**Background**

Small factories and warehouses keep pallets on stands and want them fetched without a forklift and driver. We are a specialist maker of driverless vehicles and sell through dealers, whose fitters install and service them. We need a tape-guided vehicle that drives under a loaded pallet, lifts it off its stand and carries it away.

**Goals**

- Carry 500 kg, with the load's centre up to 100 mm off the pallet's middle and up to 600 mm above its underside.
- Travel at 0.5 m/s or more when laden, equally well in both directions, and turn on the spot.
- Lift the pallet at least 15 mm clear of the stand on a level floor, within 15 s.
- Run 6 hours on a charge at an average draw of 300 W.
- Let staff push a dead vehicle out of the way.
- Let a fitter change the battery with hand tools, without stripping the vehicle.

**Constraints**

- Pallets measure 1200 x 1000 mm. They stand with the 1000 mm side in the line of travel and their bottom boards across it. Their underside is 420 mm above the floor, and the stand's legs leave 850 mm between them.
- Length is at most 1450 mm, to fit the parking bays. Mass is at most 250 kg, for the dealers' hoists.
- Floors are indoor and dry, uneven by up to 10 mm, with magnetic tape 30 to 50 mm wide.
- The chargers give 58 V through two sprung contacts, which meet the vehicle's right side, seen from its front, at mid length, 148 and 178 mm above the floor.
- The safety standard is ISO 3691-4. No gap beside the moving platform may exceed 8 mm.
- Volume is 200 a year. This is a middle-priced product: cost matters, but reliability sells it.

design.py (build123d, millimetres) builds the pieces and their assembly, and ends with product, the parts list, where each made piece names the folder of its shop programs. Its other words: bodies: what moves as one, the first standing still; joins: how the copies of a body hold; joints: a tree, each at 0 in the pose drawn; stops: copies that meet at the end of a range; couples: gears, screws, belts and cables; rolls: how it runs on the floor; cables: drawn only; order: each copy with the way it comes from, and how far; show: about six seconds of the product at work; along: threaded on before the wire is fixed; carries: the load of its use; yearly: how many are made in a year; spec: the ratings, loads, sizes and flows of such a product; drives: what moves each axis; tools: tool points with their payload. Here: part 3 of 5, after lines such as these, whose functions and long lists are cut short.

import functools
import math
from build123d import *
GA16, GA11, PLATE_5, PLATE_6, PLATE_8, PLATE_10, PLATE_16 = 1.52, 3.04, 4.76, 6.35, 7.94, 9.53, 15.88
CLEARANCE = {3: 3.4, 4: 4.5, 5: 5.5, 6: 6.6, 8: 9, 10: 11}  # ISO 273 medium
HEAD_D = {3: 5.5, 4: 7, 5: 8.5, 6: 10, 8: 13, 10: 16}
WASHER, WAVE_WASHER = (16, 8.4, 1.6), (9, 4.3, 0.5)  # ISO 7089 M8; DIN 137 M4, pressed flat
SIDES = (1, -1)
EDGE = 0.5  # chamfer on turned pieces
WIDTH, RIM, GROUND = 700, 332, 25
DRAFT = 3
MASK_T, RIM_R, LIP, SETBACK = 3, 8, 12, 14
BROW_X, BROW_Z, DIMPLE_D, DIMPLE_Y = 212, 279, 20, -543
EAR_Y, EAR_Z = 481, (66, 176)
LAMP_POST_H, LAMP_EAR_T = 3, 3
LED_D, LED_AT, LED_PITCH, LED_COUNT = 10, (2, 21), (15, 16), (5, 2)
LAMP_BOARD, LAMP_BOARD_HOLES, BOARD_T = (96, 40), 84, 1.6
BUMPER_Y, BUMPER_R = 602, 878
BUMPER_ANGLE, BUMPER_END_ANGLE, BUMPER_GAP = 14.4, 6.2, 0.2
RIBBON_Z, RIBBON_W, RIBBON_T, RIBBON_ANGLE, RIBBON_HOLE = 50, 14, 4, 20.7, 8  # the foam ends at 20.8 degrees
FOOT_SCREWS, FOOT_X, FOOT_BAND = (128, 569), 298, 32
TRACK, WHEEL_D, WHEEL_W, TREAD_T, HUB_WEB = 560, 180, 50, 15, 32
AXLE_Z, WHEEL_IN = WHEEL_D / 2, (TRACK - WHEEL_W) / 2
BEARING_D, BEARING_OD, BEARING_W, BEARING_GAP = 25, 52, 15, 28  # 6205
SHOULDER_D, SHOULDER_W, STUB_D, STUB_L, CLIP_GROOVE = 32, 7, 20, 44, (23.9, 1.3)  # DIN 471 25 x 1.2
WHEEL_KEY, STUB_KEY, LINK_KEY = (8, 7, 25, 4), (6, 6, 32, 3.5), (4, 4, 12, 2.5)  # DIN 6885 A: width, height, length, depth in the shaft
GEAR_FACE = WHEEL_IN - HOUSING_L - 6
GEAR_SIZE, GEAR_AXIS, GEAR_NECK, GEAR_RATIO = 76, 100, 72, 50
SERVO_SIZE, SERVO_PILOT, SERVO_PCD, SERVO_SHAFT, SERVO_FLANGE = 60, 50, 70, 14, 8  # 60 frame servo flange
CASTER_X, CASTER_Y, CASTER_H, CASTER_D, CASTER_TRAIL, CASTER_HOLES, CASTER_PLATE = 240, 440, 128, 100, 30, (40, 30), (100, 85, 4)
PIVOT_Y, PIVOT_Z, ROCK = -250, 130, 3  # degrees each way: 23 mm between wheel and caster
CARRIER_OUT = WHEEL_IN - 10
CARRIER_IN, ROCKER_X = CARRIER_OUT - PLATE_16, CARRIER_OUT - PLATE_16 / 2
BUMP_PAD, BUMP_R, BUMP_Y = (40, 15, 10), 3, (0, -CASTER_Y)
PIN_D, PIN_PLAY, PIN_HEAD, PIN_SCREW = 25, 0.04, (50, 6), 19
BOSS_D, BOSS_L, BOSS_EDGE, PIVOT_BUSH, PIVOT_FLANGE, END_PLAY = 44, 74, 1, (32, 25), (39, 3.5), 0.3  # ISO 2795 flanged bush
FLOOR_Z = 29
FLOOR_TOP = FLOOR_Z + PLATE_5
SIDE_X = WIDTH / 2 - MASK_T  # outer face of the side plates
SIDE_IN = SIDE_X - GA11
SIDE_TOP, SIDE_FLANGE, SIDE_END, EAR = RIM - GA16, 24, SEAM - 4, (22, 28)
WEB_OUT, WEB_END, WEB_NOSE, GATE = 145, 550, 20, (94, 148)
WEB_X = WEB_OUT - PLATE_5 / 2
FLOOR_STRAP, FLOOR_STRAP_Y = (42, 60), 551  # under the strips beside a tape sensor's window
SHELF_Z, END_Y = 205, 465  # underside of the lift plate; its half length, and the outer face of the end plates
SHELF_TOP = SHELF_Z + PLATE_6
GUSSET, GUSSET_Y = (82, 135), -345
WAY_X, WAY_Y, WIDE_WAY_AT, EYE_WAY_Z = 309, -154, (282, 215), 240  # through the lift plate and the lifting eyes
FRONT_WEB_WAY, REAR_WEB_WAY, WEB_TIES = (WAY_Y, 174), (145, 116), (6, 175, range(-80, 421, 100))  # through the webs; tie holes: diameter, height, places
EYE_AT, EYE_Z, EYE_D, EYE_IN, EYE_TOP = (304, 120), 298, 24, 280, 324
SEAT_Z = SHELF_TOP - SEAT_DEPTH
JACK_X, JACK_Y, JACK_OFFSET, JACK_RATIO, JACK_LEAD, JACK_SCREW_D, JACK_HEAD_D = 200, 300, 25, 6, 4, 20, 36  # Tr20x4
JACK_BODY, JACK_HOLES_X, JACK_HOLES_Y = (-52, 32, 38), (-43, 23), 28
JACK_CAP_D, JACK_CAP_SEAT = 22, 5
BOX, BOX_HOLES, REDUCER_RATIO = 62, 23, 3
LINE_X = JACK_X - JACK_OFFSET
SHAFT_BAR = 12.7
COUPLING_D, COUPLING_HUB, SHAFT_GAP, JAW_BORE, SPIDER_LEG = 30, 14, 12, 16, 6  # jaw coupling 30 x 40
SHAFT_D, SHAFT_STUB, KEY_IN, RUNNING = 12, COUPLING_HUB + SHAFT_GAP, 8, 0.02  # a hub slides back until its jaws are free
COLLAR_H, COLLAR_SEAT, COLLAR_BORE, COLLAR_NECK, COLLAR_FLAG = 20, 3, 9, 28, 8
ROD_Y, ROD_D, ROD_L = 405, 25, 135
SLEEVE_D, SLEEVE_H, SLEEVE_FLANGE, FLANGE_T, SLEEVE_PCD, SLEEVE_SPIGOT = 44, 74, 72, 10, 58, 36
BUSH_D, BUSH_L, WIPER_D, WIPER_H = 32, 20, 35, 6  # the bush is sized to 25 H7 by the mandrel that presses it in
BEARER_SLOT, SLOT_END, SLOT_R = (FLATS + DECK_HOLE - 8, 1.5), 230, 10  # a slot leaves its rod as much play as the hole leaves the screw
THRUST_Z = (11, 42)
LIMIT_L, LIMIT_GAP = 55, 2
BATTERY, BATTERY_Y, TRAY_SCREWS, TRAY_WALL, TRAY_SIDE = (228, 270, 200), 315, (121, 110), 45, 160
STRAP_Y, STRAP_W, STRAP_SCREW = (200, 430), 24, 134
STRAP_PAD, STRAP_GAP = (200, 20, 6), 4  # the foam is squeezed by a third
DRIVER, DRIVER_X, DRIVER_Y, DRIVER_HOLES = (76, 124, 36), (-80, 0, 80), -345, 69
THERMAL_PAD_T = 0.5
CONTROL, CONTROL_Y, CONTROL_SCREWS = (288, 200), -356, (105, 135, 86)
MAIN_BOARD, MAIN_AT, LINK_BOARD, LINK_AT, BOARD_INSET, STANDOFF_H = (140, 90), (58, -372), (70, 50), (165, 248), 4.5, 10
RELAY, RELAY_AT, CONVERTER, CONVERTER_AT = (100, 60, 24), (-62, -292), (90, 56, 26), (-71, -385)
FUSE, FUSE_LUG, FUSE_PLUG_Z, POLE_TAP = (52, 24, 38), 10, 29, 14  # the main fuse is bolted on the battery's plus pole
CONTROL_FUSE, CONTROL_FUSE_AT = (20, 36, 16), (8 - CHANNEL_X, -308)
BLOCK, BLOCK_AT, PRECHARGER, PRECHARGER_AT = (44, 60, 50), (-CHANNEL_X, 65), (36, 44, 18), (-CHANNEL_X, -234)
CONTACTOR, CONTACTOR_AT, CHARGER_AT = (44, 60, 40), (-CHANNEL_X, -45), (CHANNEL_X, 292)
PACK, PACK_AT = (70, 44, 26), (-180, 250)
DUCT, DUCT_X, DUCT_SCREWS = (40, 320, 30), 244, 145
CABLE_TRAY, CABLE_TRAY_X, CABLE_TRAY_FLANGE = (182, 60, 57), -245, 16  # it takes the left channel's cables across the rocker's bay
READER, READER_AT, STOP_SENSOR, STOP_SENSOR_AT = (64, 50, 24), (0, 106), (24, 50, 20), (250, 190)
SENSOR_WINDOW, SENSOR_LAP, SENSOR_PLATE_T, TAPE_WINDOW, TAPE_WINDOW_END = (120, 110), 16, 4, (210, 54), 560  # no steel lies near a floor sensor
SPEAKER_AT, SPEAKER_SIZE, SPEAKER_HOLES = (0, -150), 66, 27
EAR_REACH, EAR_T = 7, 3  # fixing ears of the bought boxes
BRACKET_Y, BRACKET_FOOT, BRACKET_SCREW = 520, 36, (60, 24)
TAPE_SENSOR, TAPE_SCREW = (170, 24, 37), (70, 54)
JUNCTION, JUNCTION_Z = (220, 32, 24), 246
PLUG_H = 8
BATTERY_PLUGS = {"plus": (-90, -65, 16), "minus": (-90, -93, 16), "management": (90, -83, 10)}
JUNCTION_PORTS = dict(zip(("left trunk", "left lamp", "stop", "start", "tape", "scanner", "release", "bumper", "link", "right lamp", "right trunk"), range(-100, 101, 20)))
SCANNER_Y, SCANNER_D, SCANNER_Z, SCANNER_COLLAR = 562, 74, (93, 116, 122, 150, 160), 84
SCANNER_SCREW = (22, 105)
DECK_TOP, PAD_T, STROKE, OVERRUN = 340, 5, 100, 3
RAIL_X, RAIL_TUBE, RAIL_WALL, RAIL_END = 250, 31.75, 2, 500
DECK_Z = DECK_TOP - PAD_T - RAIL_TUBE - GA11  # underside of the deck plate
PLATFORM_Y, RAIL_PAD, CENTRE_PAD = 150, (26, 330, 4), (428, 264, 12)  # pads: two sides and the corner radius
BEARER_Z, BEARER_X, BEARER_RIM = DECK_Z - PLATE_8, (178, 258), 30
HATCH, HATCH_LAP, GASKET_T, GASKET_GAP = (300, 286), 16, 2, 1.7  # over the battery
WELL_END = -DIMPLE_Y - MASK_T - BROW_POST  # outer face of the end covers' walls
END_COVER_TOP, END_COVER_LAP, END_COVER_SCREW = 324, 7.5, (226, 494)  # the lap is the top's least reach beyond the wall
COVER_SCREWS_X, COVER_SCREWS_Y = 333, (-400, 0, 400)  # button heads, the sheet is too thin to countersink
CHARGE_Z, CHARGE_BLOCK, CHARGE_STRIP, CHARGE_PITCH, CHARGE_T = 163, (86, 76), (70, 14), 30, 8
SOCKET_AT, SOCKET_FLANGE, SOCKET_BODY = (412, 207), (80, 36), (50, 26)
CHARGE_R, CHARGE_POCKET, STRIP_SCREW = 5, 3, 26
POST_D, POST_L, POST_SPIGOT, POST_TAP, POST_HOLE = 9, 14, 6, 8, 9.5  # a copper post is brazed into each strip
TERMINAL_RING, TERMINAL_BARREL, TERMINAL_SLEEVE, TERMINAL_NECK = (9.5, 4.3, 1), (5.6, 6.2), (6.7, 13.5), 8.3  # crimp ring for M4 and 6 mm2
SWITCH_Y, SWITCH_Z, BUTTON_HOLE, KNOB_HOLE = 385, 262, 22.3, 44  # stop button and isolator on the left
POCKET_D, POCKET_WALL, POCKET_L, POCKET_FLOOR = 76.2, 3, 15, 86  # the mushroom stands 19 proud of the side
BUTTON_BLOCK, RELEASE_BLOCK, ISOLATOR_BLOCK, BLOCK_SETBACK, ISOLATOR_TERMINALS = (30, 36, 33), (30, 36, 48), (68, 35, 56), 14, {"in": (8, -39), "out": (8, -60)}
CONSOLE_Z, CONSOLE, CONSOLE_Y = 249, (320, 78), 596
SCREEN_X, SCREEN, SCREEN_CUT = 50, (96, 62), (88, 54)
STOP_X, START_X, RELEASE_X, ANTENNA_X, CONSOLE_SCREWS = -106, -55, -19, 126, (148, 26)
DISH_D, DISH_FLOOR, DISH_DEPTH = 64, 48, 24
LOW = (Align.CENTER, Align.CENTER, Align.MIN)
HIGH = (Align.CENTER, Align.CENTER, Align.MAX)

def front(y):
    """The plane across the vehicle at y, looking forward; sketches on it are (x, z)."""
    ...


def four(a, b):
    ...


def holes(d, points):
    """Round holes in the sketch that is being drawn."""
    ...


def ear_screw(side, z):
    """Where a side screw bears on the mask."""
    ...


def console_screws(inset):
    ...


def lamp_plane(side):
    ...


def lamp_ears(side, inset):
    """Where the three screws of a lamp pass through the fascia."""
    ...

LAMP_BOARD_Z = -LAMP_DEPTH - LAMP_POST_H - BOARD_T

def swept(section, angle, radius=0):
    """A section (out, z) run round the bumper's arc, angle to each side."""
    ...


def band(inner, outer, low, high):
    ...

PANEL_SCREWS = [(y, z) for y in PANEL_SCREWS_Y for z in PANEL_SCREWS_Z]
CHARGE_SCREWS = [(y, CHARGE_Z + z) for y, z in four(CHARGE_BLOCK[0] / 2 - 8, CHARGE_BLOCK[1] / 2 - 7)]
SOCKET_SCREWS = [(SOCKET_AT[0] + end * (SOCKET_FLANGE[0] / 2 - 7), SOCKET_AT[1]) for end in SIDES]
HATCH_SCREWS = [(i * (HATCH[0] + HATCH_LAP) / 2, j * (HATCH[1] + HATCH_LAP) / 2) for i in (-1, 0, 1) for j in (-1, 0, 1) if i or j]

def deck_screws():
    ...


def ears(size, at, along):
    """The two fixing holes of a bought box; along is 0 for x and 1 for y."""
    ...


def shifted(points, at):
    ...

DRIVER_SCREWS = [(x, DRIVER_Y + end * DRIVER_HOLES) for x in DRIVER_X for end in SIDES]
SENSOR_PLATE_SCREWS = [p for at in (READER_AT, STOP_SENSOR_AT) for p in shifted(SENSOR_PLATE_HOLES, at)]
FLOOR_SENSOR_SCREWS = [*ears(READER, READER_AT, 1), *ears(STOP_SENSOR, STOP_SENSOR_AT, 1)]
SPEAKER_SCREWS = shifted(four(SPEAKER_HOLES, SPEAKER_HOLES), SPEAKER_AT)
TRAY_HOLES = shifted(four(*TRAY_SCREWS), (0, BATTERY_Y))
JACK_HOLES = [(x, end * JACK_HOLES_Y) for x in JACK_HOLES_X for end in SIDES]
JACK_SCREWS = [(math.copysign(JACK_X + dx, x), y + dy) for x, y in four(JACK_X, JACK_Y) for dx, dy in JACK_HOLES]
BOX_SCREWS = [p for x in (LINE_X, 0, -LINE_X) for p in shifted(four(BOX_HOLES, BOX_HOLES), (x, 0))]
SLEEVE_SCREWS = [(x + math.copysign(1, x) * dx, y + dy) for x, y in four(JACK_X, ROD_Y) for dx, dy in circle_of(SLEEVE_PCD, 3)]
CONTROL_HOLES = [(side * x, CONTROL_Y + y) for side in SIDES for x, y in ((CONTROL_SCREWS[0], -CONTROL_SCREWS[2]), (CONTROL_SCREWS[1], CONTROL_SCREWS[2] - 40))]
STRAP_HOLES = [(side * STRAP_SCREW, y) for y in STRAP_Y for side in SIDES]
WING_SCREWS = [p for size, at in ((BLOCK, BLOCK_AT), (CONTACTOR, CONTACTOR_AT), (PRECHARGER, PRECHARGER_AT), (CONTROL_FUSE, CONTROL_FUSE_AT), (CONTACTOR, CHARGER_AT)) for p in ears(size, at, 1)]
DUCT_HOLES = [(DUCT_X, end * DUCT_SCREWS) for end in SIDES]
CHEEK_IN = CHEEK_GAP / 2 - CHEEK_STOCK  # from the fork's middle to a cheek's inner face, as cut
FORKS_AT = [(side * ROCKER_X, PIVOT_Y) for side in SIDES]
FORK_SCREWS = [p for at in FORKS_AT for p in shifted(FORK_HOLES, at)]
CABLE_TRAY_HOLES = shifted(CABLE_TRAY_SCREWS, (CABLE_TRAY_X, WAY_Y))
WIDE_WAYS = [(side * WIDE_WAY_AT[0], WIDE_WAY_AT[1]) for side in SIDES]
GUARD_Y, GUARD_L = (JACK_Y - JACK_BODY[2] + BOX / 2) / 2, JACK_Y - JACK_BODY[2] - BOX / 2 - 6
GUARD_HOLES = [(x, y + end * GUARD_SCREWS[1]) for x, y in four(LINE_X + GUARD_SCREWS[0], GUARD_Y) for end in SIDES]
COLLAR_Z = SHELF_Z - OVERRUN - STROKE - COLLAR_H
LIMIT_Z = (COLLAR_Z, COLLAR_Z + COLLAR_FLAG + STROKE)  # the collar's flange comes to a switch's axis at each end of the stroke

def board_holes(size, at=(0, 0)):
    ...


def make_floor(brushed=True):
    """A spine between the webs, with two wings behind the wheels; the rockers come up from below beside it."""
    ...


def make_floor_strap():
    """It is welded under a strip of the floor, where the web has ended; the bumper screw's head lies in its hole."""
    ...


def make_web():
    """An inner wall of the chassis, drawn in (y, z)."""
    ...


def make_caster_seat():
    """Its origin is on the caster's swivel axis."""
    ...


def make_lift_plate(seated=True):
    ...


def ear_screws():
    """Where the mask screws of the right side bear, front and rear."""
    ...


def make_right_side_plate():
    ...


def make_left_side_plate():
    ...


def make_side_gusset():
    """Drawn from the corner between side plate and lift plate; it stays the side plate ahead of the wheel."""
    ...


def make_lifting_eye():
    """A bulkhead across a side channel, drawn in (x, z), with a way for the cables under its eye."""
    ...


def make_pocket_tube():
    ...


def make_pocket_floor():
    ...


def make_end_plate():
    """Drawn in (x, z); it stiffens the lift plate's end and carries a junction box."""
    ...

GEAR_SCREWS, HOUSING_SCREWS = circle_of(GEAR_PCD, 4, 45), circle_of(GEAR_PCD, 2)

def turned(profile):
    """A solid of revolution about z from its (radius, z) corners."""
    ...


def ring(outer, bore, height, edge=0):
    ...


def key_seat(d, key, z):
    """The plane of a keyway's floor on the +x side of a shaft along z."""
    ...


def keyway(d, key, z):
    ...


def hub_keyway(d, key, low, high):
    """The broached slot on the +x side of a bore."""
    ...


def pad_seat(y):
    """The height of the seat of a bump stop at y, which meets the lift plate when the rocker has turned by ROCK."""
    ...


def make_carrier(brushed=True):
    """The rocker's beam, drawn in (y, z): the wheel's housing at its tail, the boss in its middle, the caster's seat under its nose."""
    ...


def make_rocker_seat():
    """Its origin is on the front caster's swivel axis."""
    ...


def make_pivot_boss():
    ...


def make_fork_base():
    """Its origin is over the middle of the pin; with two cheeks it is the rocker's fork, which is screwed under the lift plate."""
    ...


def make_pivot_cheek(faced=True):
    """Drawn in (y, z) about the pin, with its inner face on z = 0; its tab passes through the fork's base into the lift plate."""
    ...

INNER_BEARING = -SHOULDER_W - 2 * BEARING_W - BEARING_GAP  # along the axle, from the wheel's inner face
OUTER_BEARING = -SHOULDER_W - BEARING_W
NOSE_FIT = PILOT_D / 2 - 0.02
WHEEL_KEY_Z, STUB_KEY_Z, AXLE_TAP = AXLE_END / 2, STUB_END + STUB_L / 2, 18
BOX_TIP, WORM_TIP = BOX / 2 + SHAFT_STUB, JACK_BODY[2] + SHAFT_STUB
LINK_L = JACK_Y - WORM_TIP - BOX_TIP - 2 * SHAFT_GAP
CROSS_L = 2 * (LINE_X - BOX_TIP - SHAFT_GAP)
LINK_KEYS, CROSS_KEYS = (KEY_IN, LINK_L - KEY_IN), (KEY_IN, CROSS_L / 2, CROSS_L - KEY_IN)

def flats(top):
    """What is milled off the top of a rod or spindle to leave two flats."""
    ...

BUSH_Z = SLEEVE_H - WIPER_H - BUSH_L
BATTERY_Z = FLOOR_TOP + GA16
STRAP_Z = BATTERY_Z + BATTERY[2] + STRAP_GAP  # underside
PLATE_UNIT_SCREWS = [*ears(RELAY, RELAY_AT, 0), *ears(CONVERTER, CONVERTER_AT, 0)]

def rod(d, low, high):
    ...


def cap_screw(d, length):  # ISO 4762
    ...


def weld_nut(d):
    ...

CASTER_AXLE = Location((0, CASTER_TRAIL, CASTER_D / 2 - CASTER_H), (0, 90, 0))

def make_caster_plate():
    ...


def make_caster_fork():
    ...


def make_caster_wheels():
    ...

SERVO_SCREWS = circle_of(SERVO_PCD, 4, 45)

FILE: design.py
def servo_adapter():
    """The neck that takes a servo, and the room for its pinion, in the servo's coordinates."""
    with BuildPart() as neck:
        with BuildSketch():
            RectangleRounded(SERVO_SIZE, SERVO_SIZE, 4)
        extrude(amount=GEAR_NECK - BOX / 2 + 1)
    with BuildPart() as room:
        add(turned([(0, 0), (SERVO_PILOT / 2, 0), (SERVO_PILOT / 2, 3.5), (11, 3.5), (11, 4.95), (13.05, 4.95), (13.05, 38.05), (7.05, 38.05), (7.05, GEAR_NECK - 23), (13, GEAR_NECK - 23), (13, GEAR_NECK - 12), (0, GEAR_NECK - 12)]))
        with Locations(*SERVO_SCREWS):
            Cylinder(5 / 2, 11, align=LOW)
    return neck.part, room.part


GEAR_SERVO = Plane((GEAR_NECK, 0, -GEAR_AXIS), (0, 1, 0), (-1, 0, 0))
REDUCER_SERVO = Plane((0, -GEAR_NECK, BOX / 2), (1, 0, 0), (0, 1, 0))  # its plugs point down


def gear_output_profile(play):
    crown = 12.5 - GEAR_AXIS
    return [(0, crown - play), (16 + play, crown - play), (21 + play, crown + 1), (21 + play, crown + 6 + play), (7 + play, crown + 6 + play), (7 + play, -60 - play),
            (30 + play, -60 - play), (30 + play, -48 + play), (17.5 + play, -48 + play), (17.5 + play, 3 * bool(play) + 2), (0, 3 * bool(play) + 2)]


def make_gearbox_case():
    neck, room = servo_adapter()
    with BuildPart() as case:
        with BuildSketch():
            RectangleRounded(GEAR_SIZE, GEAR_SIZE, 6)
        extrude(amount=-16)
        add(rod(GEAR_SIZE - 2, -GEAR_AXIS, 0))
        add(turned([(0, 0), (NOSE_FIT, 0), (NOSE_FIT, 2.5), (NOSE_FIT - EDGE, 3), (0, 3)]))
        with BuildSketch(Plane.XY.offset(GEAR_SIZE / 2 - GEAR_AXIS)):
            RectangleRounded(GEAR_SIZE, GEAR_SIZE, 6)
        extrude(amount=-GEAR_SIZE)
        add(GEAR_SERVO.location * neck)
        add(GEAR_SERVO.location * room, mode=Mode.SUBTRACT)
        add(turned(gear_output_profile(0.05)), mode=Mode.SUBTRACT)
        with Locations(*GEAR_SCREWS):
            Cylinder(6 / 2, 14, align=HIGH, mode=Mode.SUBTRACT)
    return case.part


def make_gearbox_output():
    with BuildPart() as output:
        add(turned(gear_output_profile(0)))
        add(rod(STUB_D, -STUB_L + 2, 2), mode=Mode.SUBTRACT)
        add(hub_keyway(STUB_D, STUB_KEY, -STUB_L + 2, 2), mode=Mode.SUBTRACT)
    return output.part


ALONG_X, ALONG_Y = Plane((0, 0, BOX / 2), (0, 0, 1), (1, 0, 0)).location, Plane((0, 0, BOX / 2), (0, 0, 1), (0, 1, 0)).location  # shafts with their keys up


def gear_cube():
    with BuildPart() as cube:
        with BuildSketch():
            RectangleRounded(BOX, BOX, 4)
            holes(CLEARANCE[6], four(BOX_HOLES, BOX_HOLES))
        extrude(amount=BOX)
    return cube.part


def crown_shaft(r, tip, play=0):
    """A through shaft with a bevel wheel beside its middle."""
    return turned([(0, -tip), (r + play, -tip), (r + play, 12.5 - play), (15 + play, 12.5 - play), (20 + play, 13.5), (20 + play, 17 + play), (r + play, 17 + play), (r + play, tip), (0, tip)])


def make_reducer_case():
    neck, room = servo_adapter()
    with BuildPart() as case:
        add(gear_cube())
        add(REDUCER_SERVO.location * neck)
        add(REDUCER_SERVO.location * room, mode=Mode.SUBTRACT)
        add(ALONG_X * crown_shaft(10, BOX / 2, 0.05), mode=Mode.SUBTRACT)
    return case.part


def make_reducer_output():
    with BuildPart() as output:
        add(crown_shaft(10, BOX / 2 + 2))
        Hole(SHAFT_BAR / 2 + RUNNING)
        add(hub_keyway(SHAFT_D, LINK_KEY, -BOX, BOX), mode=Mode.SUBTRACT)
    return output.part


def bevel_pinion(play=0):
    r = (SHAFT_D - RUNNING) / 2 + play
    return turned([(0, 13 - play), (9 + play, 13 - play), (12 + play, 16), (12 + play, 21 + play), (r, 21 + play), (r, BOX_TIP), (0, BOX_TIP)])


BEVEL_INPUT = Plane((0, 0, BOX / 2), (0, 0, 1), (-1, 0, 0)).location


def make_bevel_case():
    with BuildPart() as case:
        add(gear_cube())
        add(ALONG_Y * crown_shaft(SHAFT_D / 2, BOX / 2, 0.05), mode=Mode.SUBTRACT)
        add(BEVEL_INPUT * bevel_pinion(0.05), mode=Mode.SUBTRACT)
    return case.part


def make_bevel_output():
    with BuildPart() as output:
        add(crown_shaft((SHAFT_D - RUNNING) / 2, BOX_TIP))
        for end in SIDES:
            add(keyway(SHAFT_D, LINK_KEY, end * (BOX_TIP - KEY_IN)))
    return output.part


def make_bevel_input():
    with BuildPart() as pinion:
        add(bevel_pinion())
        add(keyway(SHAFT_D, LINK_KEY, BOX_TIP - KEY_IN))
    return pinion.part


WORM_AT = Pos(-JACK_OFFSET, 0) * ALONG_Y
SPINDLE_FOOT, SPINDLE_TOP = COLLAR_Z + COLLAR_H - COLLAR_SEAT - SEAT_Z, BEARER_Z + BEARER_SLOT[1] - SEAT_Z


def worm_body(play):
    r = (SHAFT_D - RUNNING) / 2 + play
    half = [(6.8 + play, 14), (r, 14 + play), (r, 26 - play), (12 + play, 26 - play), (12 + play, 32 + play), (r, 32 + play), (r, WORM_TIP), (0, WORM_TIP)]  # thread, ball bearing, stub
    return turned([*[(x, -z) for x, z in reversed(half)], *half])


def make_jack_housing():
    left, right, half = JACK_BODY
    with BuildPart() as housing:
        with BuildSketch():
            with Locations(((left + right) / 2, 0)):
                RectangleRounded(right - left, 2 * half, 6)
            holes(CLEARANCE[8], JACK_HOLES)
            holes(JACK_SCREW_D + 1, [(0, 0)])
        extrude(amount=BOX)
        add(rod(37, THRUST_Z[0], THRUST_Z[1] + 9), mode=Mode.SUBTRACT)
        add(WORM_AT * worm_body(0.05), mode=Mode.SUBTRACT)
        for end in SIDES:
            add(WORM_AT * rod(JACK_CAP_D, end * (half - JACK_CAP_SEAT), end * half), mode=Mode.SUBTRACT)
    return housing.part


def make_jack_cap():
    """It plugs into the housing over the worm's free end."""
    r, length = JACK_CAP_D / 2 + 0.04, SHAFT_STUB + 3
    return turned([(r - 2, -JACK_CAP_SEAT), (r, -JACK_CAP_SEAT), (r, length - 1), (r - 1, length), (0, length), (0, length - 2), (r - 2, length - 2)])


def make_jack_worm():
    with BuildPart() as worm:
        add(worm_body(0))
        for end in SIDES:
            add(keyway(SHAFT_D, LINK_KEY, end * (WORM_TIP - KEY_IN)))
    return worm.part


def make_jack_wheel():
    low, high, bore = THRUST_Z[0] + 9.05, THRUST_Z[1] - 0.05, JACK_SCREW_D / 2 + 0.05
    return turned([(bore, low - 8), (12, low - 8), (12, low), (18, low), (18, high), (12, high), (12, high + 8), (bore, high + 8)])


def make_jack_spindle():
    foot, top = SPINDLE_FOOT, SPINDLE_TOP
    with BuildPart() as spindle:
        add(rod(JACK_SCREW_D, foot, top))
        add(rod(JACK_HEAD_D, BOX + OVERRUN, top))
        add(flats(top), mode=Mode.SUBTRACT)
        add(rod(8, top - 26, top), mode=Mode.SUBTRACT)
        add(rod(8, foot, foot + 20), mode=Mode.SUBTRACT)
    return spindle.part


# ---------------------------------------------------------------- bought: electrics

def boxed_unit(size, along, d, plugs=(), end_plugs=()):
    """A housed unit with two fixing ears for screws of size d, and round plugs on its top and its ends."""
    plate = [size[0], size[1]]
    plate[along] += 2 * EAR_REACH + 12
    with BuildPart() as unit:
        with BuildSketch():
            RectangleRounded(*plate, 3)
            holes(CLEARANCE[d], ears(size, (0, 0), along))
        extrude(amount=EAR_T)
        with BuildSketch():
            RectangleRounded(size[0], size[1], 3)
        extrude(amount=size[2])
        for x, y, across in plugs:
            with Locations((x, y, size[2])):
                Cylinder(across / 2, PLUG_H, align=LOW)
        for end, x, z, across in end_plugs:
            with Locations(Location((x, end * size[1] / 2, z), (-90 * end, 0, 0))):
                Cylinder(across / 2, PLUG_H, align=LOW)
    return unit.part


PLUS_POLE = (*BATTERY_PLUGS["plus"][:2], BATTERY[2] + PLUG_H)
FUSE_END = FUSE[1] / 2 - FUSE[0]


def make_battery():
    with BuildPart() as battery:
        Box(*BATTERY, align=LOW)
        chamfer(battery.edges(), 3)
        for x, y, across in BATTERY_PLUGS.values():
            with Locations((x, y, BATTERY[2])):
                Cylinder(across / 2, PLUG_H, align=LOW)
        with Locations(PLUS_POLE):
            Cylinder(8 / 2, POLE_TAP, align=HIGH, mode=Mode.SUBTRACT)
        with BuildSketch(Plane.XZ):  # handle
            with Locations((0, BATTERY[2])):
                RectangleRounded(124, 64, 12)
                RectangleRounded(108, 50, 6, mode=Mode.SUBTRACT)
        extrude(amount=9, both=True)
    return battery.part


def make_fuse():
    """Its origin is on the battery's pole; the screw's head lies deep in the insulating holder."""
    with BuildPart() as fuse:
        with BuildSketch():
            with Locations((FUSE_END, 0)):
                RectangleRounded(*FUSE[:2], 4, align=(Align.MIN, Align.CENTER))
        extrude(amount=FUSE[2])
        with Locations((0, 0, FUSE[2])):
            CounterBoreHole(CLEARANCE[8] / 2, HEAD_D[8] / 2 + 1, FUSE[2] - FUSE_LUG)
        with Locations(Location((FUSE_END, 0, FUSE_PLUG_Z), (0, -90, 0))):
            Cylinder(6, PLUG_H, align=LOW)
    return fuse.part


def make_strap_pad():
    with BuildPart() as foam:
        Box(*STRAP_PAD, align=HIGH)
    return foam.part


def make_junction_box():
    return boxed_unit(JUNCTION, 0, 4, end_plugs=[(-1, x, JUNCTION[2] / 2, 12) for x in JUNCTION_PORTS.values()])


def make_duct():
    width, length, height = DUCT
    with BuildPart() as duct:
        Box(width, length, height, align=LOW)
        with Locations((0, 0, 2)):
            Box(width - 4, length, height, align=LOW, mode=Mode.SUBTRACT)
        with Locations((0, 0, 8)):
            with GridLocations(1, 40, 1, 7):
                Box(width, 10, height, align=LOW, mode=Mode.SUBTRACT)
        with GridLocations(1, 2 * DUCT_SCREWS, 1, 2):
            Hole(CLEARANCE[4] / 2)
    return duct.part


def make_speaker():
    with BuildPart() as speaker:
        with BuildSketch():
            RectangleRounded(SPEAKER_SIZE, SPEAKER_SIZE, 6)
            holes(CLEARANCE[4], four(SPEAKER_HOLES, SPEAKER_HOLES))
        extrude(amount=EAR_T)
        add(turned([(0, 0), (31, 0), (31, 5), (18, 18), (23, 18), (23, 33), (0, 33)]))
        Cone(28, 8, 14, align=LOW, mode=Mode.SUBTRACT)
    return speaker.part


def make_tape_sensor():
    """Its back is y = 0, as on the bracket; z is the height above the floor."""
    with BuildPart() as sensor:
        with Locations((0, -TAPE_SENSOR[1] / 2, GROUND)):
            Box(*TAPE_SENSOR, align=LOW)
        with Locations((-TAPE_SCREW[0] - 6, -TAPE_SENSOR[1] / 2, GROUND + TAPE_SENSOR[2])):
            Cylinder(5, PLUG_H, align=LOW)
        with Locations(*[Location((side * TAPE_SCREW[0], 0, TAPE_SCREW[1]), (90, 0, 0)) for side in SIDES]):
            Cylinder(4 / 2, 9, align=LOW, mode=Mode.SUBTRACT)
    return sensor.part


def make_scanner_body():
    low, collar, _, _, top = SCANNER_Z
    back = SCANNER_Y - BRACKET_Y
    with BuildPart() as body:
        add(turned([(0, low), (SCANNER_D / 2 - 4, low), (SCANNER_D / 2, low + 4), (SCANNER_D / 2, collar), (0, collar)]))
        with Locations((0, back, low)):
            Box(60, back, collar - low, align=(Align.CENTER, Align.MAX, Align.MIN))
            Box(60, 4, top - low, align=(Align.CENTER, Align.MAX, Align.MIN))
        with Locations(Location((0, back, SCANNER_Z[3] - 10), (-90, 0, 0))):
            Cylinder(6, PLUG_H, align=LOW)
        with Locations(*[Location((side * SCANNER_SCREW[0], back, SCANNER_SCREW[1]), (90, 0, 0)) for side in SIDES]):
            Cylinder(4 / 2, 9, align=LOW, mode=Mode.SUBTRACT)
    return body.part


def make_scanner_collar():
    _, low, high, _, _ = SCANNER_Z
    r = SCANNER_COLLAR / 2
    with BuildPart() as collar:
        add(turned([(0, low), (r, low), (r, low + 2), (r - 6, high), (0, high)]))
        split(bisect_by=front(SCANNER_Y - BRACKET_Y - 4), keep=Keep.TOP)
    return collar.part


def make_scanner_window():
    _, _, low, high, top = SCANNER_Z
    r = SCANNER_D / 2
    return turned([(0, low), (r - 8, low), (r - 2, high), (r - 1, high), (r - 1, top - 3), (r - 4, top), (0, top)])


def make_safety_edge():
    return swept(band(0, RIBBON_T, RIBBON_Z - RIBBON_W / 2, RIBBON_Z + RIBBON_W / 2), RIBBON_ANGLE)


def make_cable_bush():
    r = RIBBON_HOLE / 2 + 0.2
    return turned([(2, -GA11), (r, -GA11), (r, 0), (r + 2, 0), (r + 2, 2), (3, 6), (2, 6)])


def make_ring_terminal():
    (across, hole, t), (barrel, length) = TERMINAL_RING, TERMINAL_BARREL
    with BuildPart() as terminal:
        with BuildSketch():
            Circle(across / 2)
            Rectangle(TERMINAL_NECK - 0.2, 0.85 * barrel, align=(Align.MIN, Align.CENTER))
            Circle(hole / 2, mode=Mode.SUBTRACT)
        extrude(amount=t)
        with BuildSketch(Plane.YZ.offset(TERMINAL_NECK - 0.8)):
            with Locations((0, barrel / 2)):
                Circle(barrel / 2)
                Circle(barrel / 2 - t, mode=Mode.SUBTRACT)
        extrude(amount=length)
    return terminal.part


def make_terminal_sleeve():
    across, length = TERMINAL_SLEEVE
    with BuildPart() as sleeve:
        with BuildSketch(Plane.YZ.offset(TERMINAL_NECK)):
            with Locations((0, TERMINAL_BARREL[0] / 2)):
                Circle(across / 2)
                Circle(TERMINAL_BARREL[0] / 2 + 0.03, mode=Mode.SUBTRACT)
        extrude(amount=length)
    return sleeve.part


def make_led():
    with BuildPart() as led:
        Cylinder(LED_D / 2 + 0.5, 2, align=LOW)
        Cylinder(LED_D / 2, 8.5, align=LOW)
        with Locations((0, 0, 8.5)):
            Sphere(LED_D / 2, arc_size1=0, align=LOW)
    return led.part


def make_limit_switch():
    return turned([(0, 0), (6, 0), (6, LIMIT_L - 8), (4, LIMIT_L - 6), (4, LIMIT_L), (0, LIMIT_L)])


def make_charging_socket():
    with BuildPart() as socket:
        with BuildSketch():
            RectangleRounded(*SOCKET_FLANGE, 4)
            holes(CLEARANCE[4], [(y - SOCKET_AT[0], 0) for y, _ in SOCKET_SCREWS])
        extrude(amount=EAR_T)
        with BuildSketch(Plane.XY.offset(EAR_T)):  # dust flap
            RectangleRounded(SOCKET_BODY[0] + 4, SOCKET_BODY[1] + 4, 4)
        extrude(amount=2)
        with BuildSketch():
            RectangleRounded(*SOCKET_BODY, 3)
        extrude(amount=-30)
    return socket.part


def make_switch_body():  # 22 mm panel switch
    return turned([(0, -20), (9, -20), (9, -13), (11, -13), (11, 0), (14.75, 0), (14.75, 11), (8.05, 11), (8.05, 0), (9.1, 0), (9.1, -6), (0, -6)])


def make_switch_nut():
    return ring(29, 22, 6)


def switch_contacts(size):
    with BuildPart() as contacts:
        with Locations((0, 0, -BLOCK_SETBACK)):
            Box(*size, align=HIGH)
        add(rod(17.94, -20, 0), mode=Mode.SUBTRACT)
    return contacts.part


def make_stop_head():
    return turned([(0, -2), (9, -2), (9, 0), (8, 0), (8, 20), (18, 20), (20, 23), (20, 31), (15, 37), (0, 39)])


def make_start_button():
    return turned([(0, -2), (9, -2), (9, 0), (8, 0), (8, 12), (0, 12)])


def switch_knob(across, height):
    with BuildPart() as knob:
        add(rod(18, -5.95, -0.05))
        add(rod(16, -1, 12))
        add(rod(across - 6, 11.05, 13))
        with Locations((0, 0, 13)):
            Box(across / 4, across, height - 13, align=LOW)
    return knob.part


def make_screen():
    with BuildPart() as screen:
        with BuildSketch():
            RectangleRounded(*SCREEN, 3)
        extrude(amount=4)
        with Locations((0, 0, 4)):
            Box(SCREEN[0] - 20, SCREEN[1] - 16, 1, mode=Mode.SUBTRACT)
        Box(SCREEN_CUT[0] - 0.6, SCREEN_CUT[1] - 0.6, 26, align=HIGH)
    return screen.part


def make_antenna():
    return turned([(0, -14), (6, -14), (6, 0), (15, 0), (14, 10), (10, 14), (0, 14)])


def make_thermal_pad():
    with BuildPart() as sheet:
        with BuildSketch():
            Rectangle(DRIVER[0], 2 * DRIVER_HOLES + 12)
            holes(CLEARANCE[4], ears(DRIVER, (0, 0), 1))
        extrude(amount=THERMAL_PAD_T)
    return sheet.part


# ---------------------------------------------------------------- where each piece stands

HALF_TURN = [Location(), Rot(0, 0, 180)]  # front and rear, or right and left
FLIP = Rot(180, 0, 0)
PANEL_OUT = SIDE_X + GA16
CONTROL_TOP = SHELF_TOP + PLATE_5
POCKET_X = SIDE_IN - POCKET_L
DECK_FACE = DECK_Z + GA11
BUMPER_AT = Pos(0, -BUMPER_Y)
HATCH_Z = DECK_FACE + GASKET_GAP


def twice(*places):
    return [turn * place for turn in HALF_TURN for place in places]


def rear(*places):
    return [HALF_TURN[1] * place for place in places]


def level(points, z, turn=Location()):
    return [Pos(x, y, z) * turn for x, y in points]


def flank(x, y=0, z=0):
    """On the right side, facing out, with its own y up."""
    return Plane((x, y, z), (0, 1, 0), (1, 0, 0)).location


def facing(x, y, z):
    """At the nose, facing ahead, with its own y up."""
    return Plane((x, y, z), (1, 0, 0), (0, -1, 0)).location


def both_flanks(x, y, z):
    return [flank(x, y, z), *rear(flank(x, -y, z))]


def abreast(x, y, z):
    """A right one, and a left one that stands half turned."""
    return [Pos(side * x, y, z) * turn for side, turn in zip(SIDES, HALF_TURN)]


def on_axle(z, points=((0, 0),)):
    """Along the right axle, from the wheel's inner face."""
    return [flank(WHEEL_IN + z, y, AXLE_Z + up) for y, up in points]

def on_each(places, *offsets):
    return [place * offset for place in places for offset in offsets]


CARRIER_FACE = CARRIER_OUT - WHEEL_IN
PAIR = [(JACK_X, end * JACK_Y) for end in SIDES]
CASTERS = level(four(CASTER_X, CASTER_Y), CASTER_H)
BOSSES = both_flanks(ROCKER_X - BOSS_L / 2, PIVOT_Y, PIVOT_Z)
PINS = both_flanks(ROCKER_X + CHEEK_IN + PLATE_16, PIVOT_Y, PIVOT_Z)
FUSE_AT = Pos(0, BATTERY_Y, BATTERY_Z) * Pos(PLUS_POLE)
JACKS = twice(*level(PAIR, SEAT_Z))
SLEEVES = twice(*level([(JACK_X, end * ROD_Y) for end in SIDES], SEAT_Z))
BEVELS = [Pos(LINE_X, 0, SEAT_Z), Pos(-LINE_X, 0, SEAT_Z + BOX) * Rot(0, 180, 0)]  # the left box lies upside down, so all four screws rise together
LINKS = twice(*level([(LINE_X, y) for y in (BOX_TIP + SHAFT_GAP, -BOX_TIP - SHAFT_GAP - LINK_L)], SEAT_Z, ALONG_Y))
CROSS = Pos(-CROSS_L / 2, 0, SEAT_Z) * ALONG_X
SHAFTS = [*[(link, LINK_L) for link in LINKS], (CROSS, CROSS_L)]
HUBS = [shaft * at for shaft, length in SHAFTS for at in (Pos(0, 0, -SHAFT_GAP), FLIP, Pos(0, 0, length), Pos(0, 0, length + SHAFT_GAP) * FLIP)]  # on a stub, on the shaft's two ends, on a stub
SERVOS = [*[Plane((side * (GEAR_FACE - GEAR_AXIS), -GEAR_NECK, AXLE_Z), (-1, 0, 0), (0, 1, 0)).location for side in SIDES], Pos(0, 0, SEAT_Z) * REDUCER_SERVO.location]
LAMPS = twice(*[lamp_plane(side).location * Pos(side * LED_AT[0], LED_AT[1], LAMP_BOARD_Z) for side in SIDES])
CHARGE = flank(PANEL_OUT, 0, CHARGE_Z)
STRIPS = [CHARGE * Pos(0, end * CHARGE_PITCH / 2, CHARGE_T - CHARGE_POCKET) for end in SIDES]
TERMINALS = on_each(STRIPS, Pos(0, 0, -POST_L) * FLIP)
STOPS = rear(flank(POCKET_X, SWITCH_Y, SWITCH_Z), facing(STOP_X, DISH_DEPTH - CONSOLE_Y, CONSOLE_Z))
START, RELEASE = (rear(facing(x, -CONSOLE_Y, CONSOLE_Z)) for x in (START_X, RELEASE_X))
ISOLATOR = rear(flank(SIDE_X, -SWITCH_Y, SWITCH_Z))
LINK_POSTS = rear(*[facing(x, -END_Y, z) for x, z in board_holes(LINK_BOARD, LINK_AT)])
MAIN_POSTS = level(board_holes(MAIN_BOARD, MAIN_AT), CONTROL_TOP)
BROW_POSTS = twice(*[facing(side * BROW_X, -WELL_END, BROW_Z) for side in SIDES])

AT = {
    "Floor": [Pos(0, 0, FLOOR_Z)],
    "Floor strap": twice(*level([(side * FOOT_SCREWS[0], -FLOOR_STRAP_Y) for side in SIDES], FLOOR_Z - GA11)),
    "Web": [flank(side * WEB_X) for side in SIDES],
    "Caster seat": abreast(CASTER_X, CASTER_Y, CASTER_H),
    "Lift plate": [Pos(0, 0, SHELF_Z)],
    "Plate weld nut": level(JACK_SCREWS, SHELF_Z, FLIP),
    "Side gusset": [turn * facing(SIDE_IN, side * GUSSET_Y + PLATE_5 / 2, SHELF_Z) for side, turn in zip(SIDES, HALF_TURN)],
    "Right side plate": [Pos(SIDE_X, 0)], "Left side plate": rear(Pos(SIDE_X, 0)),
    "Side weld nut": twice(*[flank(SIDE_IN, y, z) * FLIP for y, z in PANEL_SCREWS], *level([(COVER_SCREWS_X, y) for y in COVER_SCREWS_Y], SIDE_TOP - GA11, FLIP * Rot(0, 0, 30)),
                           *on_each(ear_screws(), Pos(0, 0, -MASK_T * math.cos(math.radians(DRAFT)) - GA11) * FLIP)),
    "Pocket tube": STOPS[:1], "Pocket floor": on_each(STOPS[:1], Pos(0, 0, -GA11)),
    "End plate": twice(facing(0, PLATE_6 - END_Y, 0)),
    "Lifting eye": twice(*[facing(0, end * EYE_AT[1] + PLATE_8 / 2, 0) for end in SIDES]),
    "Caster plate": CASTERS, "Caster fork": CASTERS, "Caster wheels": on_each(CASTERS, CASTER_AXLE),
    "Caster screw": on_each(CASTERS, *level(four(*CASTER_HOLES), -CASTER_PLATE[2], FLIP)),

    "Carrier": [flank(side * ROCKER_X - PLATE_16 / 2) for side in SIDES],
    "Rocker seat": abreast(CASTER_X, -CASTER_Y, CASTER_H),
    "Fork base": level(FORKS_AT, SHELF_Z - PLATE_10), "Fork screw": level(FORK_SCREWS, SHELF_TOP),
    "Pivot cheek": on_each(level(FORKS_AT, PIVOT_Z), *twice(flank(CHEEK_IN))),
    "Pivot boss": BOSSES, "Pivot bush": on_each(BOSSES, Pos(0, 0, BOSS_L), FLIP),
    "Pivot pin": PINS, "Pin screw": on_each(PINS, Pos(0, PIN_SCREW, PIN_HEAD[1])),
    "Bump stop": [Location((side * ROCKER_X, y, pad_seat(y)), (0, 0, 90)) for side in SIDES for y in BUMP_Y],
    "Bearing housing": twice(flank(GEAR_FACE, 0, AXLE_Z)),
    "Housing screw": twice(*on_axle(CARRIER_FACE, HOUSING_SCREWS)),
    "Bearing outer ring": twice(*on_axle(OUTER_BEARING), *on_axle(INNER_BEARING)),
    "Bearing inner ring": twice(*on_axle(OUTER_BEARING), *on_axle(INNER_BEARING)),
    "Bearing spacer": twice(*on_axle(INNER_BEARING + BEARING_W)),
    "Axle": twice(*on_axle(0)),
    "Circlip": twice(*on_axle(INNER_BEARING - 1.25)),
    "Wheel key": on_each(twice(*on_axle(0)), key_seat(BEARING_D, WHEEL_KEY, WHEEL_KEY_Z).location),
    "Axle key": on_each(twice(*on_axle(0)), key_seat(STUB_D, STUB_KEY, STUB_KEY_Z).location),
    "Wheel hub": twice(*on_axle(0)), "Tread": twice(*on_axle(0)),
    "Wheel washer": twice(*on_axle(HUB_WEB)),
    "Wheel screw": twice(*on_axle(HUB_WEB + PLATE_5)),
    "Gearbox case": [Plane((side * GEAR_FACE, 0, AXLE_Z), (0, -1, 0), (side, 0, 0)).location for side in SIDES],
    "Gearbox output": twice(flank(GEAR_FACE, 0, AXLE_Z)),
    "Gearbox input": SERVOS[:2],
    "Gearbox screw": twice(*on_axle(CARRIER_FACE, GEAR_SCREWS)),
    "Servo stator": SERVOS, "Servo rotor": SERVOS, "Servo brake": SERVOS, "Servo encoder": SERVOS,
    "Servo screw": on_each(SERVOS, *level(SERVO_SCREWS, -SERVO_FLANGE, FLIP)),

    "Reducer case": [Pos(0, 0, SEAT_Z)], "Reducer output": [Pos(0, 0, SEAT_Z) * ALONG_X], "Reducer input": SERVOS[2:],
    "Cross shaft": [CROSS],
    "Bevel box case": BEVELS,
    "Bevel box input": [at * BEVEL_INPUT * turn for at, turn in zip(BEVELS, HALF_TURN)],
    "Bevel box output": [at * ALONG_Y * turn for at, turn in zip(BEVELS, HALF_TURN)],
    "Box screw": level(BOX_SCREWS, SEAT_Z + BOX),
    "Link shaft": LINKS,
    "Shaft key": [*on_each(LINKS, *[key_seat(SHAFT_D, LINK_KEY, z).location for z in LINK_KEYS]), *[CROSS * key_seat(SHAFT_D, LINK_KEY, z).location for z in CROSS_KEYS]],
    "Coupling": HUBS, "Coupling spider": [shaft * Pos(0, 0, z) for shaft, length in SHAFTS for z in (-SHAFT_GAP / 2, length + SHAFT_GAP / 2)],
    "Coupling set screw": on_each(HUBS, key_seat(SHAFT_D, LINK_KEY, -KEY_IN).location * Pos(0, 0, LINK_KEY[1] + 6)),
    "Jack housing": JACKS, "Jack worm": on_each(JACKS, WORM_AT), "Jack worm wheel": JACKS, "Jack spindle": JACKS,
    "Jack cap": twice(*[Location((LINE_X, end * (JACK_Y + JACK_BODY[2]), SEAT_Z + BOX / 2), (-90 * end, 0, 0)) for end in SIDES]),
    "Jack thrust bearing": on_each(JACKS, *[Pos(0, 0, z) for z in THRUST_Z]),
    "Jack washer": level(JACK_SCREWS, SEAT_Z + BOX), "Jack bolt": level(JACK_SCREWS, SEAT_Z + BOX + WASHER[2]),
    "Shaft guard": twice(*level([(LINE_X, end * GUARD_Y) for end in SIDES], SHELF_TOP)), "Guard screw": level(GUARD_HOLES, SHELF_TOP + GA16),
    "Stop collar": twice(*level(PAIR, COLLAR_Z)),
    "Collar screw": twice(*level(PAIR, COLLAR_Z + COLLAR_BORE, FLIP)),
    "Guide sleeve": SLEEVES, "Guide bush": on_each(SLEEVES, Pos(0, 0, BUSH_Z)), "Rod wiper": on_each(SLEEVES, Pos(0, 0, SLEEVE_H - WIPER_H)),
    "Sleeve screw": level(SLEEVE_SCREWS, SEAT_Z + FLANGE_T),
    "Guide rod": on_each(SLEEVES, Pos(0, 0, SPINDLE_TOP - ROD_L)),
    "Limit switch": [flank(JACK_X - JACK_HEAD_D / 2 - LIMIT_GAP, -JACK_Y, z) * FLIP for z in LIMIT_Z],
    "Limit switch nut": [flank(WEB_OUT - PLATE_5, -JACK_Y, z) * FLIP for z in LIMIT_Z],

    "Deck plate": [Pos(0, 0, DECK_Z)],
    "Deck rail": twice(Pos(RAIL_X, 0, DECK_FACE + RAIL_TUBE / 2)),
    "Tube plug": twice(*[facing(side * RAIL_X, -RAIL_END, DECK_FACE + RAIL_TUBE / 2) for side in SIDES]),
    "Platform": [Pos(0, 0, DECK_FACE)], "Platform rib": [facing(0, GA11 / 2, DECK_FACE)],
    "Bearer": twice(*level([(sum(BEARER_X) / 2, end * (JACK_Y + ROD_Y) / 2) for end in SIDES], BEARER_Z)),
    "Hatch": [Pos(0, BATTERY_Y, HATCH_Z)], "Hatch gasket": [Pos(0, BATTERY_Y, HATCH_Z - GASKET_T)],
    "Hatch screw": level(shifted(HATCH_SCREWS, (0, BATTERY_Y)), HATCH_Z + GA11),
    "Rail pad": level(four(RAIL_X, RAIL_END - RAIL_PAD[1] / 2 - 2), DECK_TOP - PAD_T),
    "Centre pad": [Pos(0, 0, DECK_TOP - PAD_T)],
    "Deck washer": level(deck_screws(), DECK_Z), "Deck screw": level(deck_screws(), DECK_Z + WASHER[2]),

    "Top cover": twice(Location()),
    "Eye cap": twice(*level([(EYE_AT[0], end * EYE_AT[1]) for end in SIDES], RIM)),
    "End cover": twice(Location()),
    "End cover screw": twice(*level([(side * END_COVER_SCREW[0], -END_COVER_SCREW[1]) for side in SIDES], SHELF_TOP + GA16)),
    "Post screw": on_each(BROW_POSTS, Pos(0, 0, -GA16) * FLIP),
    "Cover screw": twice(*level([(COVER_SCREWS_X, y) for y in COVER_SCREWS_Y], RIM)),
    "Right panel": [Pos(SIDE_X, 0)], "Left panel": rear(Pos(SIDE_X, 0)),
    "Panel screw": twice(*[flank(PANEL_OUT, y, z) for y, z in PANEL_SCREWS]),
    "Front mask": [Location()], "Rear mask": rear(Location()),
    "Brow post": BROW_POSTS,
    "Mask screw": twice(*[facing(side * BROW_X, DIMPLE_Y, BROW_Z) for side in SIDES], *[ear_screw(side, z).location for side in SIDES for z in EAR_Z]),
    "Fascia": twice(Location()),
    "Right bezel": twice(lamp_plane(1).location), "Left bezel": twice(lamp_plane(-1).location),
    "Right lamp housing": twice(lamp_plane(1).location), "Left lamp housing": twice(lamp_plane(-1).location),
    "Lamp screw": twice(*[ear.location * FLIP for side in SIDES for ear in lamp_ears(side, SETBACK + LAMP_EAR_T)]),
    "Lamp board": LAMPS,
    "LED": on_each(LAMPS, *[at * Pos(0, 0, BOARD_T) for at in GridLocations(*LED_PITCH, *LED_COUNT)]),
    "Lamp board screw": on_each(LAMPS, *level([(end * LAMP_BOARD_HOLES / 2, 0) for end in SIDES], 0, FLIP)),
    "Bumper": twice(BUMPER_AT), "Bumper carrier": twice(BUMPER_AT), "Safety edge": twice(BUMPER_AT),
    "Cable bush": twice(facing(0, GA11 - BUMPER_Y, RIBBON_Z) * FLIP),
    "Bumper end": twice(*[BUMPER_AT * Pos(0, BUMPER_R) * Rot(0, 0, side * (BUMPER_ANGLE + BUMPER_GAP + BUMPER_END_ANGLE / 2)) * Pos(0, -BUMPER_R) for side in SIDES]),
    "Bumper foot": twice(BUMPER_AT * Pos(0, 0, FLOOR_TOP)),
    "Bumper screw": twice(*level([(side * FOOT_SCREWS[0], -FOOT_SCREWS[1]) for side in SIDES], FLOOR_Z, FLIP)),

    "Sensor bracket": twice(Pos(0, -BRACKET_Y, FLOOR_TOP)),
    "Bracket screw": twice(*level([(side * BRACKET_SCREW[0], BRACKET_SCREW[1] - BRACKET_Y) for side in SIDES], FLOOR_TOP + GA11)),
    "Tape sensor": twice(Pos(0, -BRACKET_Y)),
    "Scanner body": twice(Pos(0, -SCANNER_Y)), "Scanner collar": twice(Pos(0, -SCANNER_Y)), "Scanner window": twice(Pos(0, -SCANNER_Y)),
    "Sensor screw": twice(*[facing(side * x, GA11 - BRACKET_Y, z) * FLIP for x, z in (TAPE_SCREW, SCANNER_SCREW) for side in SIDES]),
    "Junction box": twice(facing(0, -END_Y, JUNCTION_Z)),
    "Junction screw": twice(*[facing(x, -END_Y - EAR_T, z) for x, z in ears(JUNCTION, (0, JUNCTION_Z), 0)]),
    "Release pack": rear(facing(PACK_AT[0], -END_Y, PACK_AT[1])), "Pack screw": rear(*[facing(x, -END_Y - EAR_T, z) for x, z in ears(PACK, PACK_AT, 0)]),
    "Sensor plate": level([READER_AT, STOP_SENSOR_AT], FLOOR_Z, FLIP), "Sensor plate screw": level(SENSOR_PLATE_SCREWS, FLOOR_Z - SENSOR_PLATE_T, FLIP),
    "Tag reader": level([READER_AT], FLOOR_Z), "Stop sensor": level([STOP_SENSOR_AT], FLOOR_Z), "Speaker": level([SPEAKER_AT], FLOOR_TOP),
    "Floor sensor screw": level(FLOOR_SENSOR_SCREWS, FLOOR_Z - SENSOR_PLATE_T, FLIP), "Floor sensor nut": level(FLOOR_SENSOR_SCREWS, FLOOR_Z + EAR_T),
    "Floor unit screw": level(SPEAKER_SCREWS, FLOOR_TOP + EAR_T),
    "Thermal pad": level([(x, DRIVER_Y) for x in DRIVER_X], FLOOR_TOP),
    "Servo drive": level([(x, DRIVER_Y) for x in DRIVER_X], FLOOR_TOP + THERMAL_PAD_T),
    "Drive screw": level(DRIVER_SCREWS, FLOOR_TOP + THERMAL_PAD_T + EAR_T),
    "Contactor": level([CONTACTOR_AT], SHELF_TOP), "Control fuse": level([CONTROL_FUSE_AT], SHELF_TOP),
    "Distribution block": level([BLOCK_AT], SHELF_TOP), "Precharger": level([PRECHARGER_AT], SHELF_TOP), "Charging contactor": level([CHARGER_AT], SHELF_TOP),
    "Power screw": level(WING_SCREWS, SHELF_TOP + EAR_T),
    "Wiring duct": [Pos(DUCT_X, 0, SHELF_TOP)],
    "Duct screw": level(DUCT_HOLES, SHELF_TOP + 2),
    "Cable tray": [Pos(CABLE_TRAY_X, WAY_Y, SHELF_Z)], "Cable tray screw": level(CABLE_TRAY_HOLES, SHELF_Z - GA16, FLIP),
    "Grommet": [Pos(-WAY_X, WAY_Y, SHELF_TOP), *[facing(-WAY_X, y - PLATE_8 / 2, EYE_WAY_Z) for y in (EYE_AT[1], -EYE_AT[1])],
                flank(PLATE_5 - WEB_OUT, *FRONT_WEB_WAY), *both_flanks(WEB_OUT, *REAR_WEB_WAY)],
    "Wide grommet": level(WIDE_WAYS, SHELF_TOP),
    "Control plate": [Pos(0, CONTROL_Y, SHELF_TOP)],
    "Control plate screw": level(CONTROL_HOLES, CONTROL_TOP),
    "Safety relay": level([RELAY_AT], CONTROL_TOP), "Converter": level([CONVERTER_AT], CONTROL_TOP),
    "Unit screw": level(PLATE_UNIT_SCREWS, CONTROL_TOP + EAR_T),
    "Board standoff": [*MAIN_POSTS, *LINK_POSTS],
    "Main board": level([MAIN_AT], CONTROL_TOP + STANDOFF_H),
    "Link board": rear(facing(LINK_AT[0], -END_Y - STANDOFF_H, LINK_AT[1])),
    "Board screw": on_each([*MAIN_POSTS, *LINK_POSTS], Pos(0, 0, STANDOFF_H + BOARD_T)),
    "Battery tray": [Pos(0, BATTERY_Y, FLOOR_TOP)], "Tray screw": level(TRAY_HOLES, BATTERY_Z),
    "Battery": [Pos(0, BATTERY_Y, BATTERY_Z)], "Fuse": [FUSE_AT], "Fuse screw": [FUSE_AT * Pos(0, 0, FUSE_LUG)],
    "Battery strap": level([(0, y) for y in STRAP_Y], SHELF_TOP), "Strap pad": level([(0, y) for y in STRAP_Y], STRAP_Z), "Strap screw": level(STRAP_HOLES, SHELF_TOP + GA11),
    "Charging block": [CHARGE], "Charging strip": STRIPS,
    "Contact post": on_each(STRIPS, FLIP), "Strip screw": on_each(STRIPS, *[Pos(end * STRIP_SCREW, 0, PLATE_5) for end in SIDES]),
    "Ring terminal": TERMINALS, "Terminal sleeve": TERMINALS,
    "Terminal washer": on_each(TERMINALS, Pos(0, 0, TERMINAL_RING[2])), "Terminal screw": on_each(TERMINALS, Pos(0, 0, TERMINAL_RING[2] + WAVE_WASHER[2])),
    "Strip nut": on_each(STRIPS, *[Pos(end * STRIP_SCREW, 0, CHARGE_POCKET - CHARGE_T) * FLIP for end in SIDES]),
    "Block screw": [flank(PANEL_OUT + CHARGE_T, y, z) for y, z in CHARGE_SCREWS],
    "Block nut": [flank(SIDE_X, y, z) * FLIP for y, z in CHARGE_SCREWS],
    "Charging socket": [flank(SIDE_X, *SOCKET_AT)],
    "Socket screw": [flank(SIDE_X + EAR_T, y, z) for y, z in SOCKET_SCREWS],
    "Socket nut": [flank(SIDE_IN, y, z) * FLIP for y, z in SOCKET_SCREWS],
    "Console": rear(Location()),
    "Console screw": rear(*[at.location * FLIP for at in console_screws(MASK_T)]),
    "Touch screen": rear(facing(SCREEN_X, -CONSOLE_Y, CONSOLE_Z)),
    "Antenna": rear(facing(ANTENNA_X, -CONSOLE_Y, CONSOLE_Z)),
    "Antenna nut": rear(facing(ANTENNA_X, MASK_T - CONSOLE_Y, CONSOLE_Z) * FLIP),
    "Stop button body": STOPS, "Stop button head": STOPS, "Stop button contacts": STOPS,
    "Stop button nut": [at * Pos(0, 0, -t) * FLIP for at, t in zip(STOPS, (GA11, MASK_T))],
    "Start button body": START, "Start button cap": START, "Start button contacts": START, "Start button nut": on_each(START, Pos(0, 0, -MASK_T) * FLIP),
    "Release switch body": RELEASE, "Release switch knob": RELEASE, "Release switch contacts": RELEASE, "Release switch nut": on_each(RELEASE, Pos(0, 0, -MASK_T) * FLIP),
    "Isolator body": ISOLATOR, "Isolator knob": ISOLATOR, "Isolator contacts": ISOLATOR, "Isolator nut": on_each(ISOLATOR, Pos(0, 0, -GA11) * FLIP),
}


def placed(name, piece):
    return [at * piece for at in AT[name]]


if __name__ == "__main__":
    assembly = Compound(children=[
        *placed("Floor", make_floor()),  # Floor
        *placed("Floor strap", make_floor_strap()),  # Floor strap
        *placed("Web", make_web()),  # Web
        *placed("Caster seat", make_caster_seat()),  # Caster seat
        *placed("Lift plate", make_lift_plate()),  # Lift plate
        *placed("Plate weld nut", weld_nut(8)),  # Plate weld nut
        *placed("Side gusset", make_side_gusset()),  # Side gusset
        *placed("Right side plate", make_right_side_plate()),  # Right side plate
        *placed("Left side plate", make_left_side_plate()),  # Left side plate
        *placed("Side weld nut", weld_nut(5)),  # Side weld nut
        *placed("Pocket tube", make_pocket_tube()),  # Pocket tube
        *placed("Pocket floor", make_pocket_floor()),  # Pocket floor
        *placed("End plate", make_end_plate()),  # End plate
        *placed("Lifting eye", make_lifting_eye()),  # Lifting eye
        *placed("Caster plate", make_caster_plate()),  # Caster plate
        *placed("Caster fork", make_caster_fork()),  # Caster fork
        *placed("Caster wheels", make_caster_wheels()),  # Caster wheels
        *placed("Caster screw", cap_screw(8, 16)),  # Caster screw
        *placed("Carrier", make_carrier()),  # Carrier
        *placed("Rocker seat", make_rocker_seat()),  # Rocker seat
        *placed("Fork base", make_fork_base()),  # Fork base
        *placed("Pivot cheek", make_pivot_cheek()),  # Pivot cheek
        *placed("Fork screw", cap_screw(8, 16)),  # Fork screw
        *placed("Pivot boss", make_pivot_boss()),  # Pivot boss
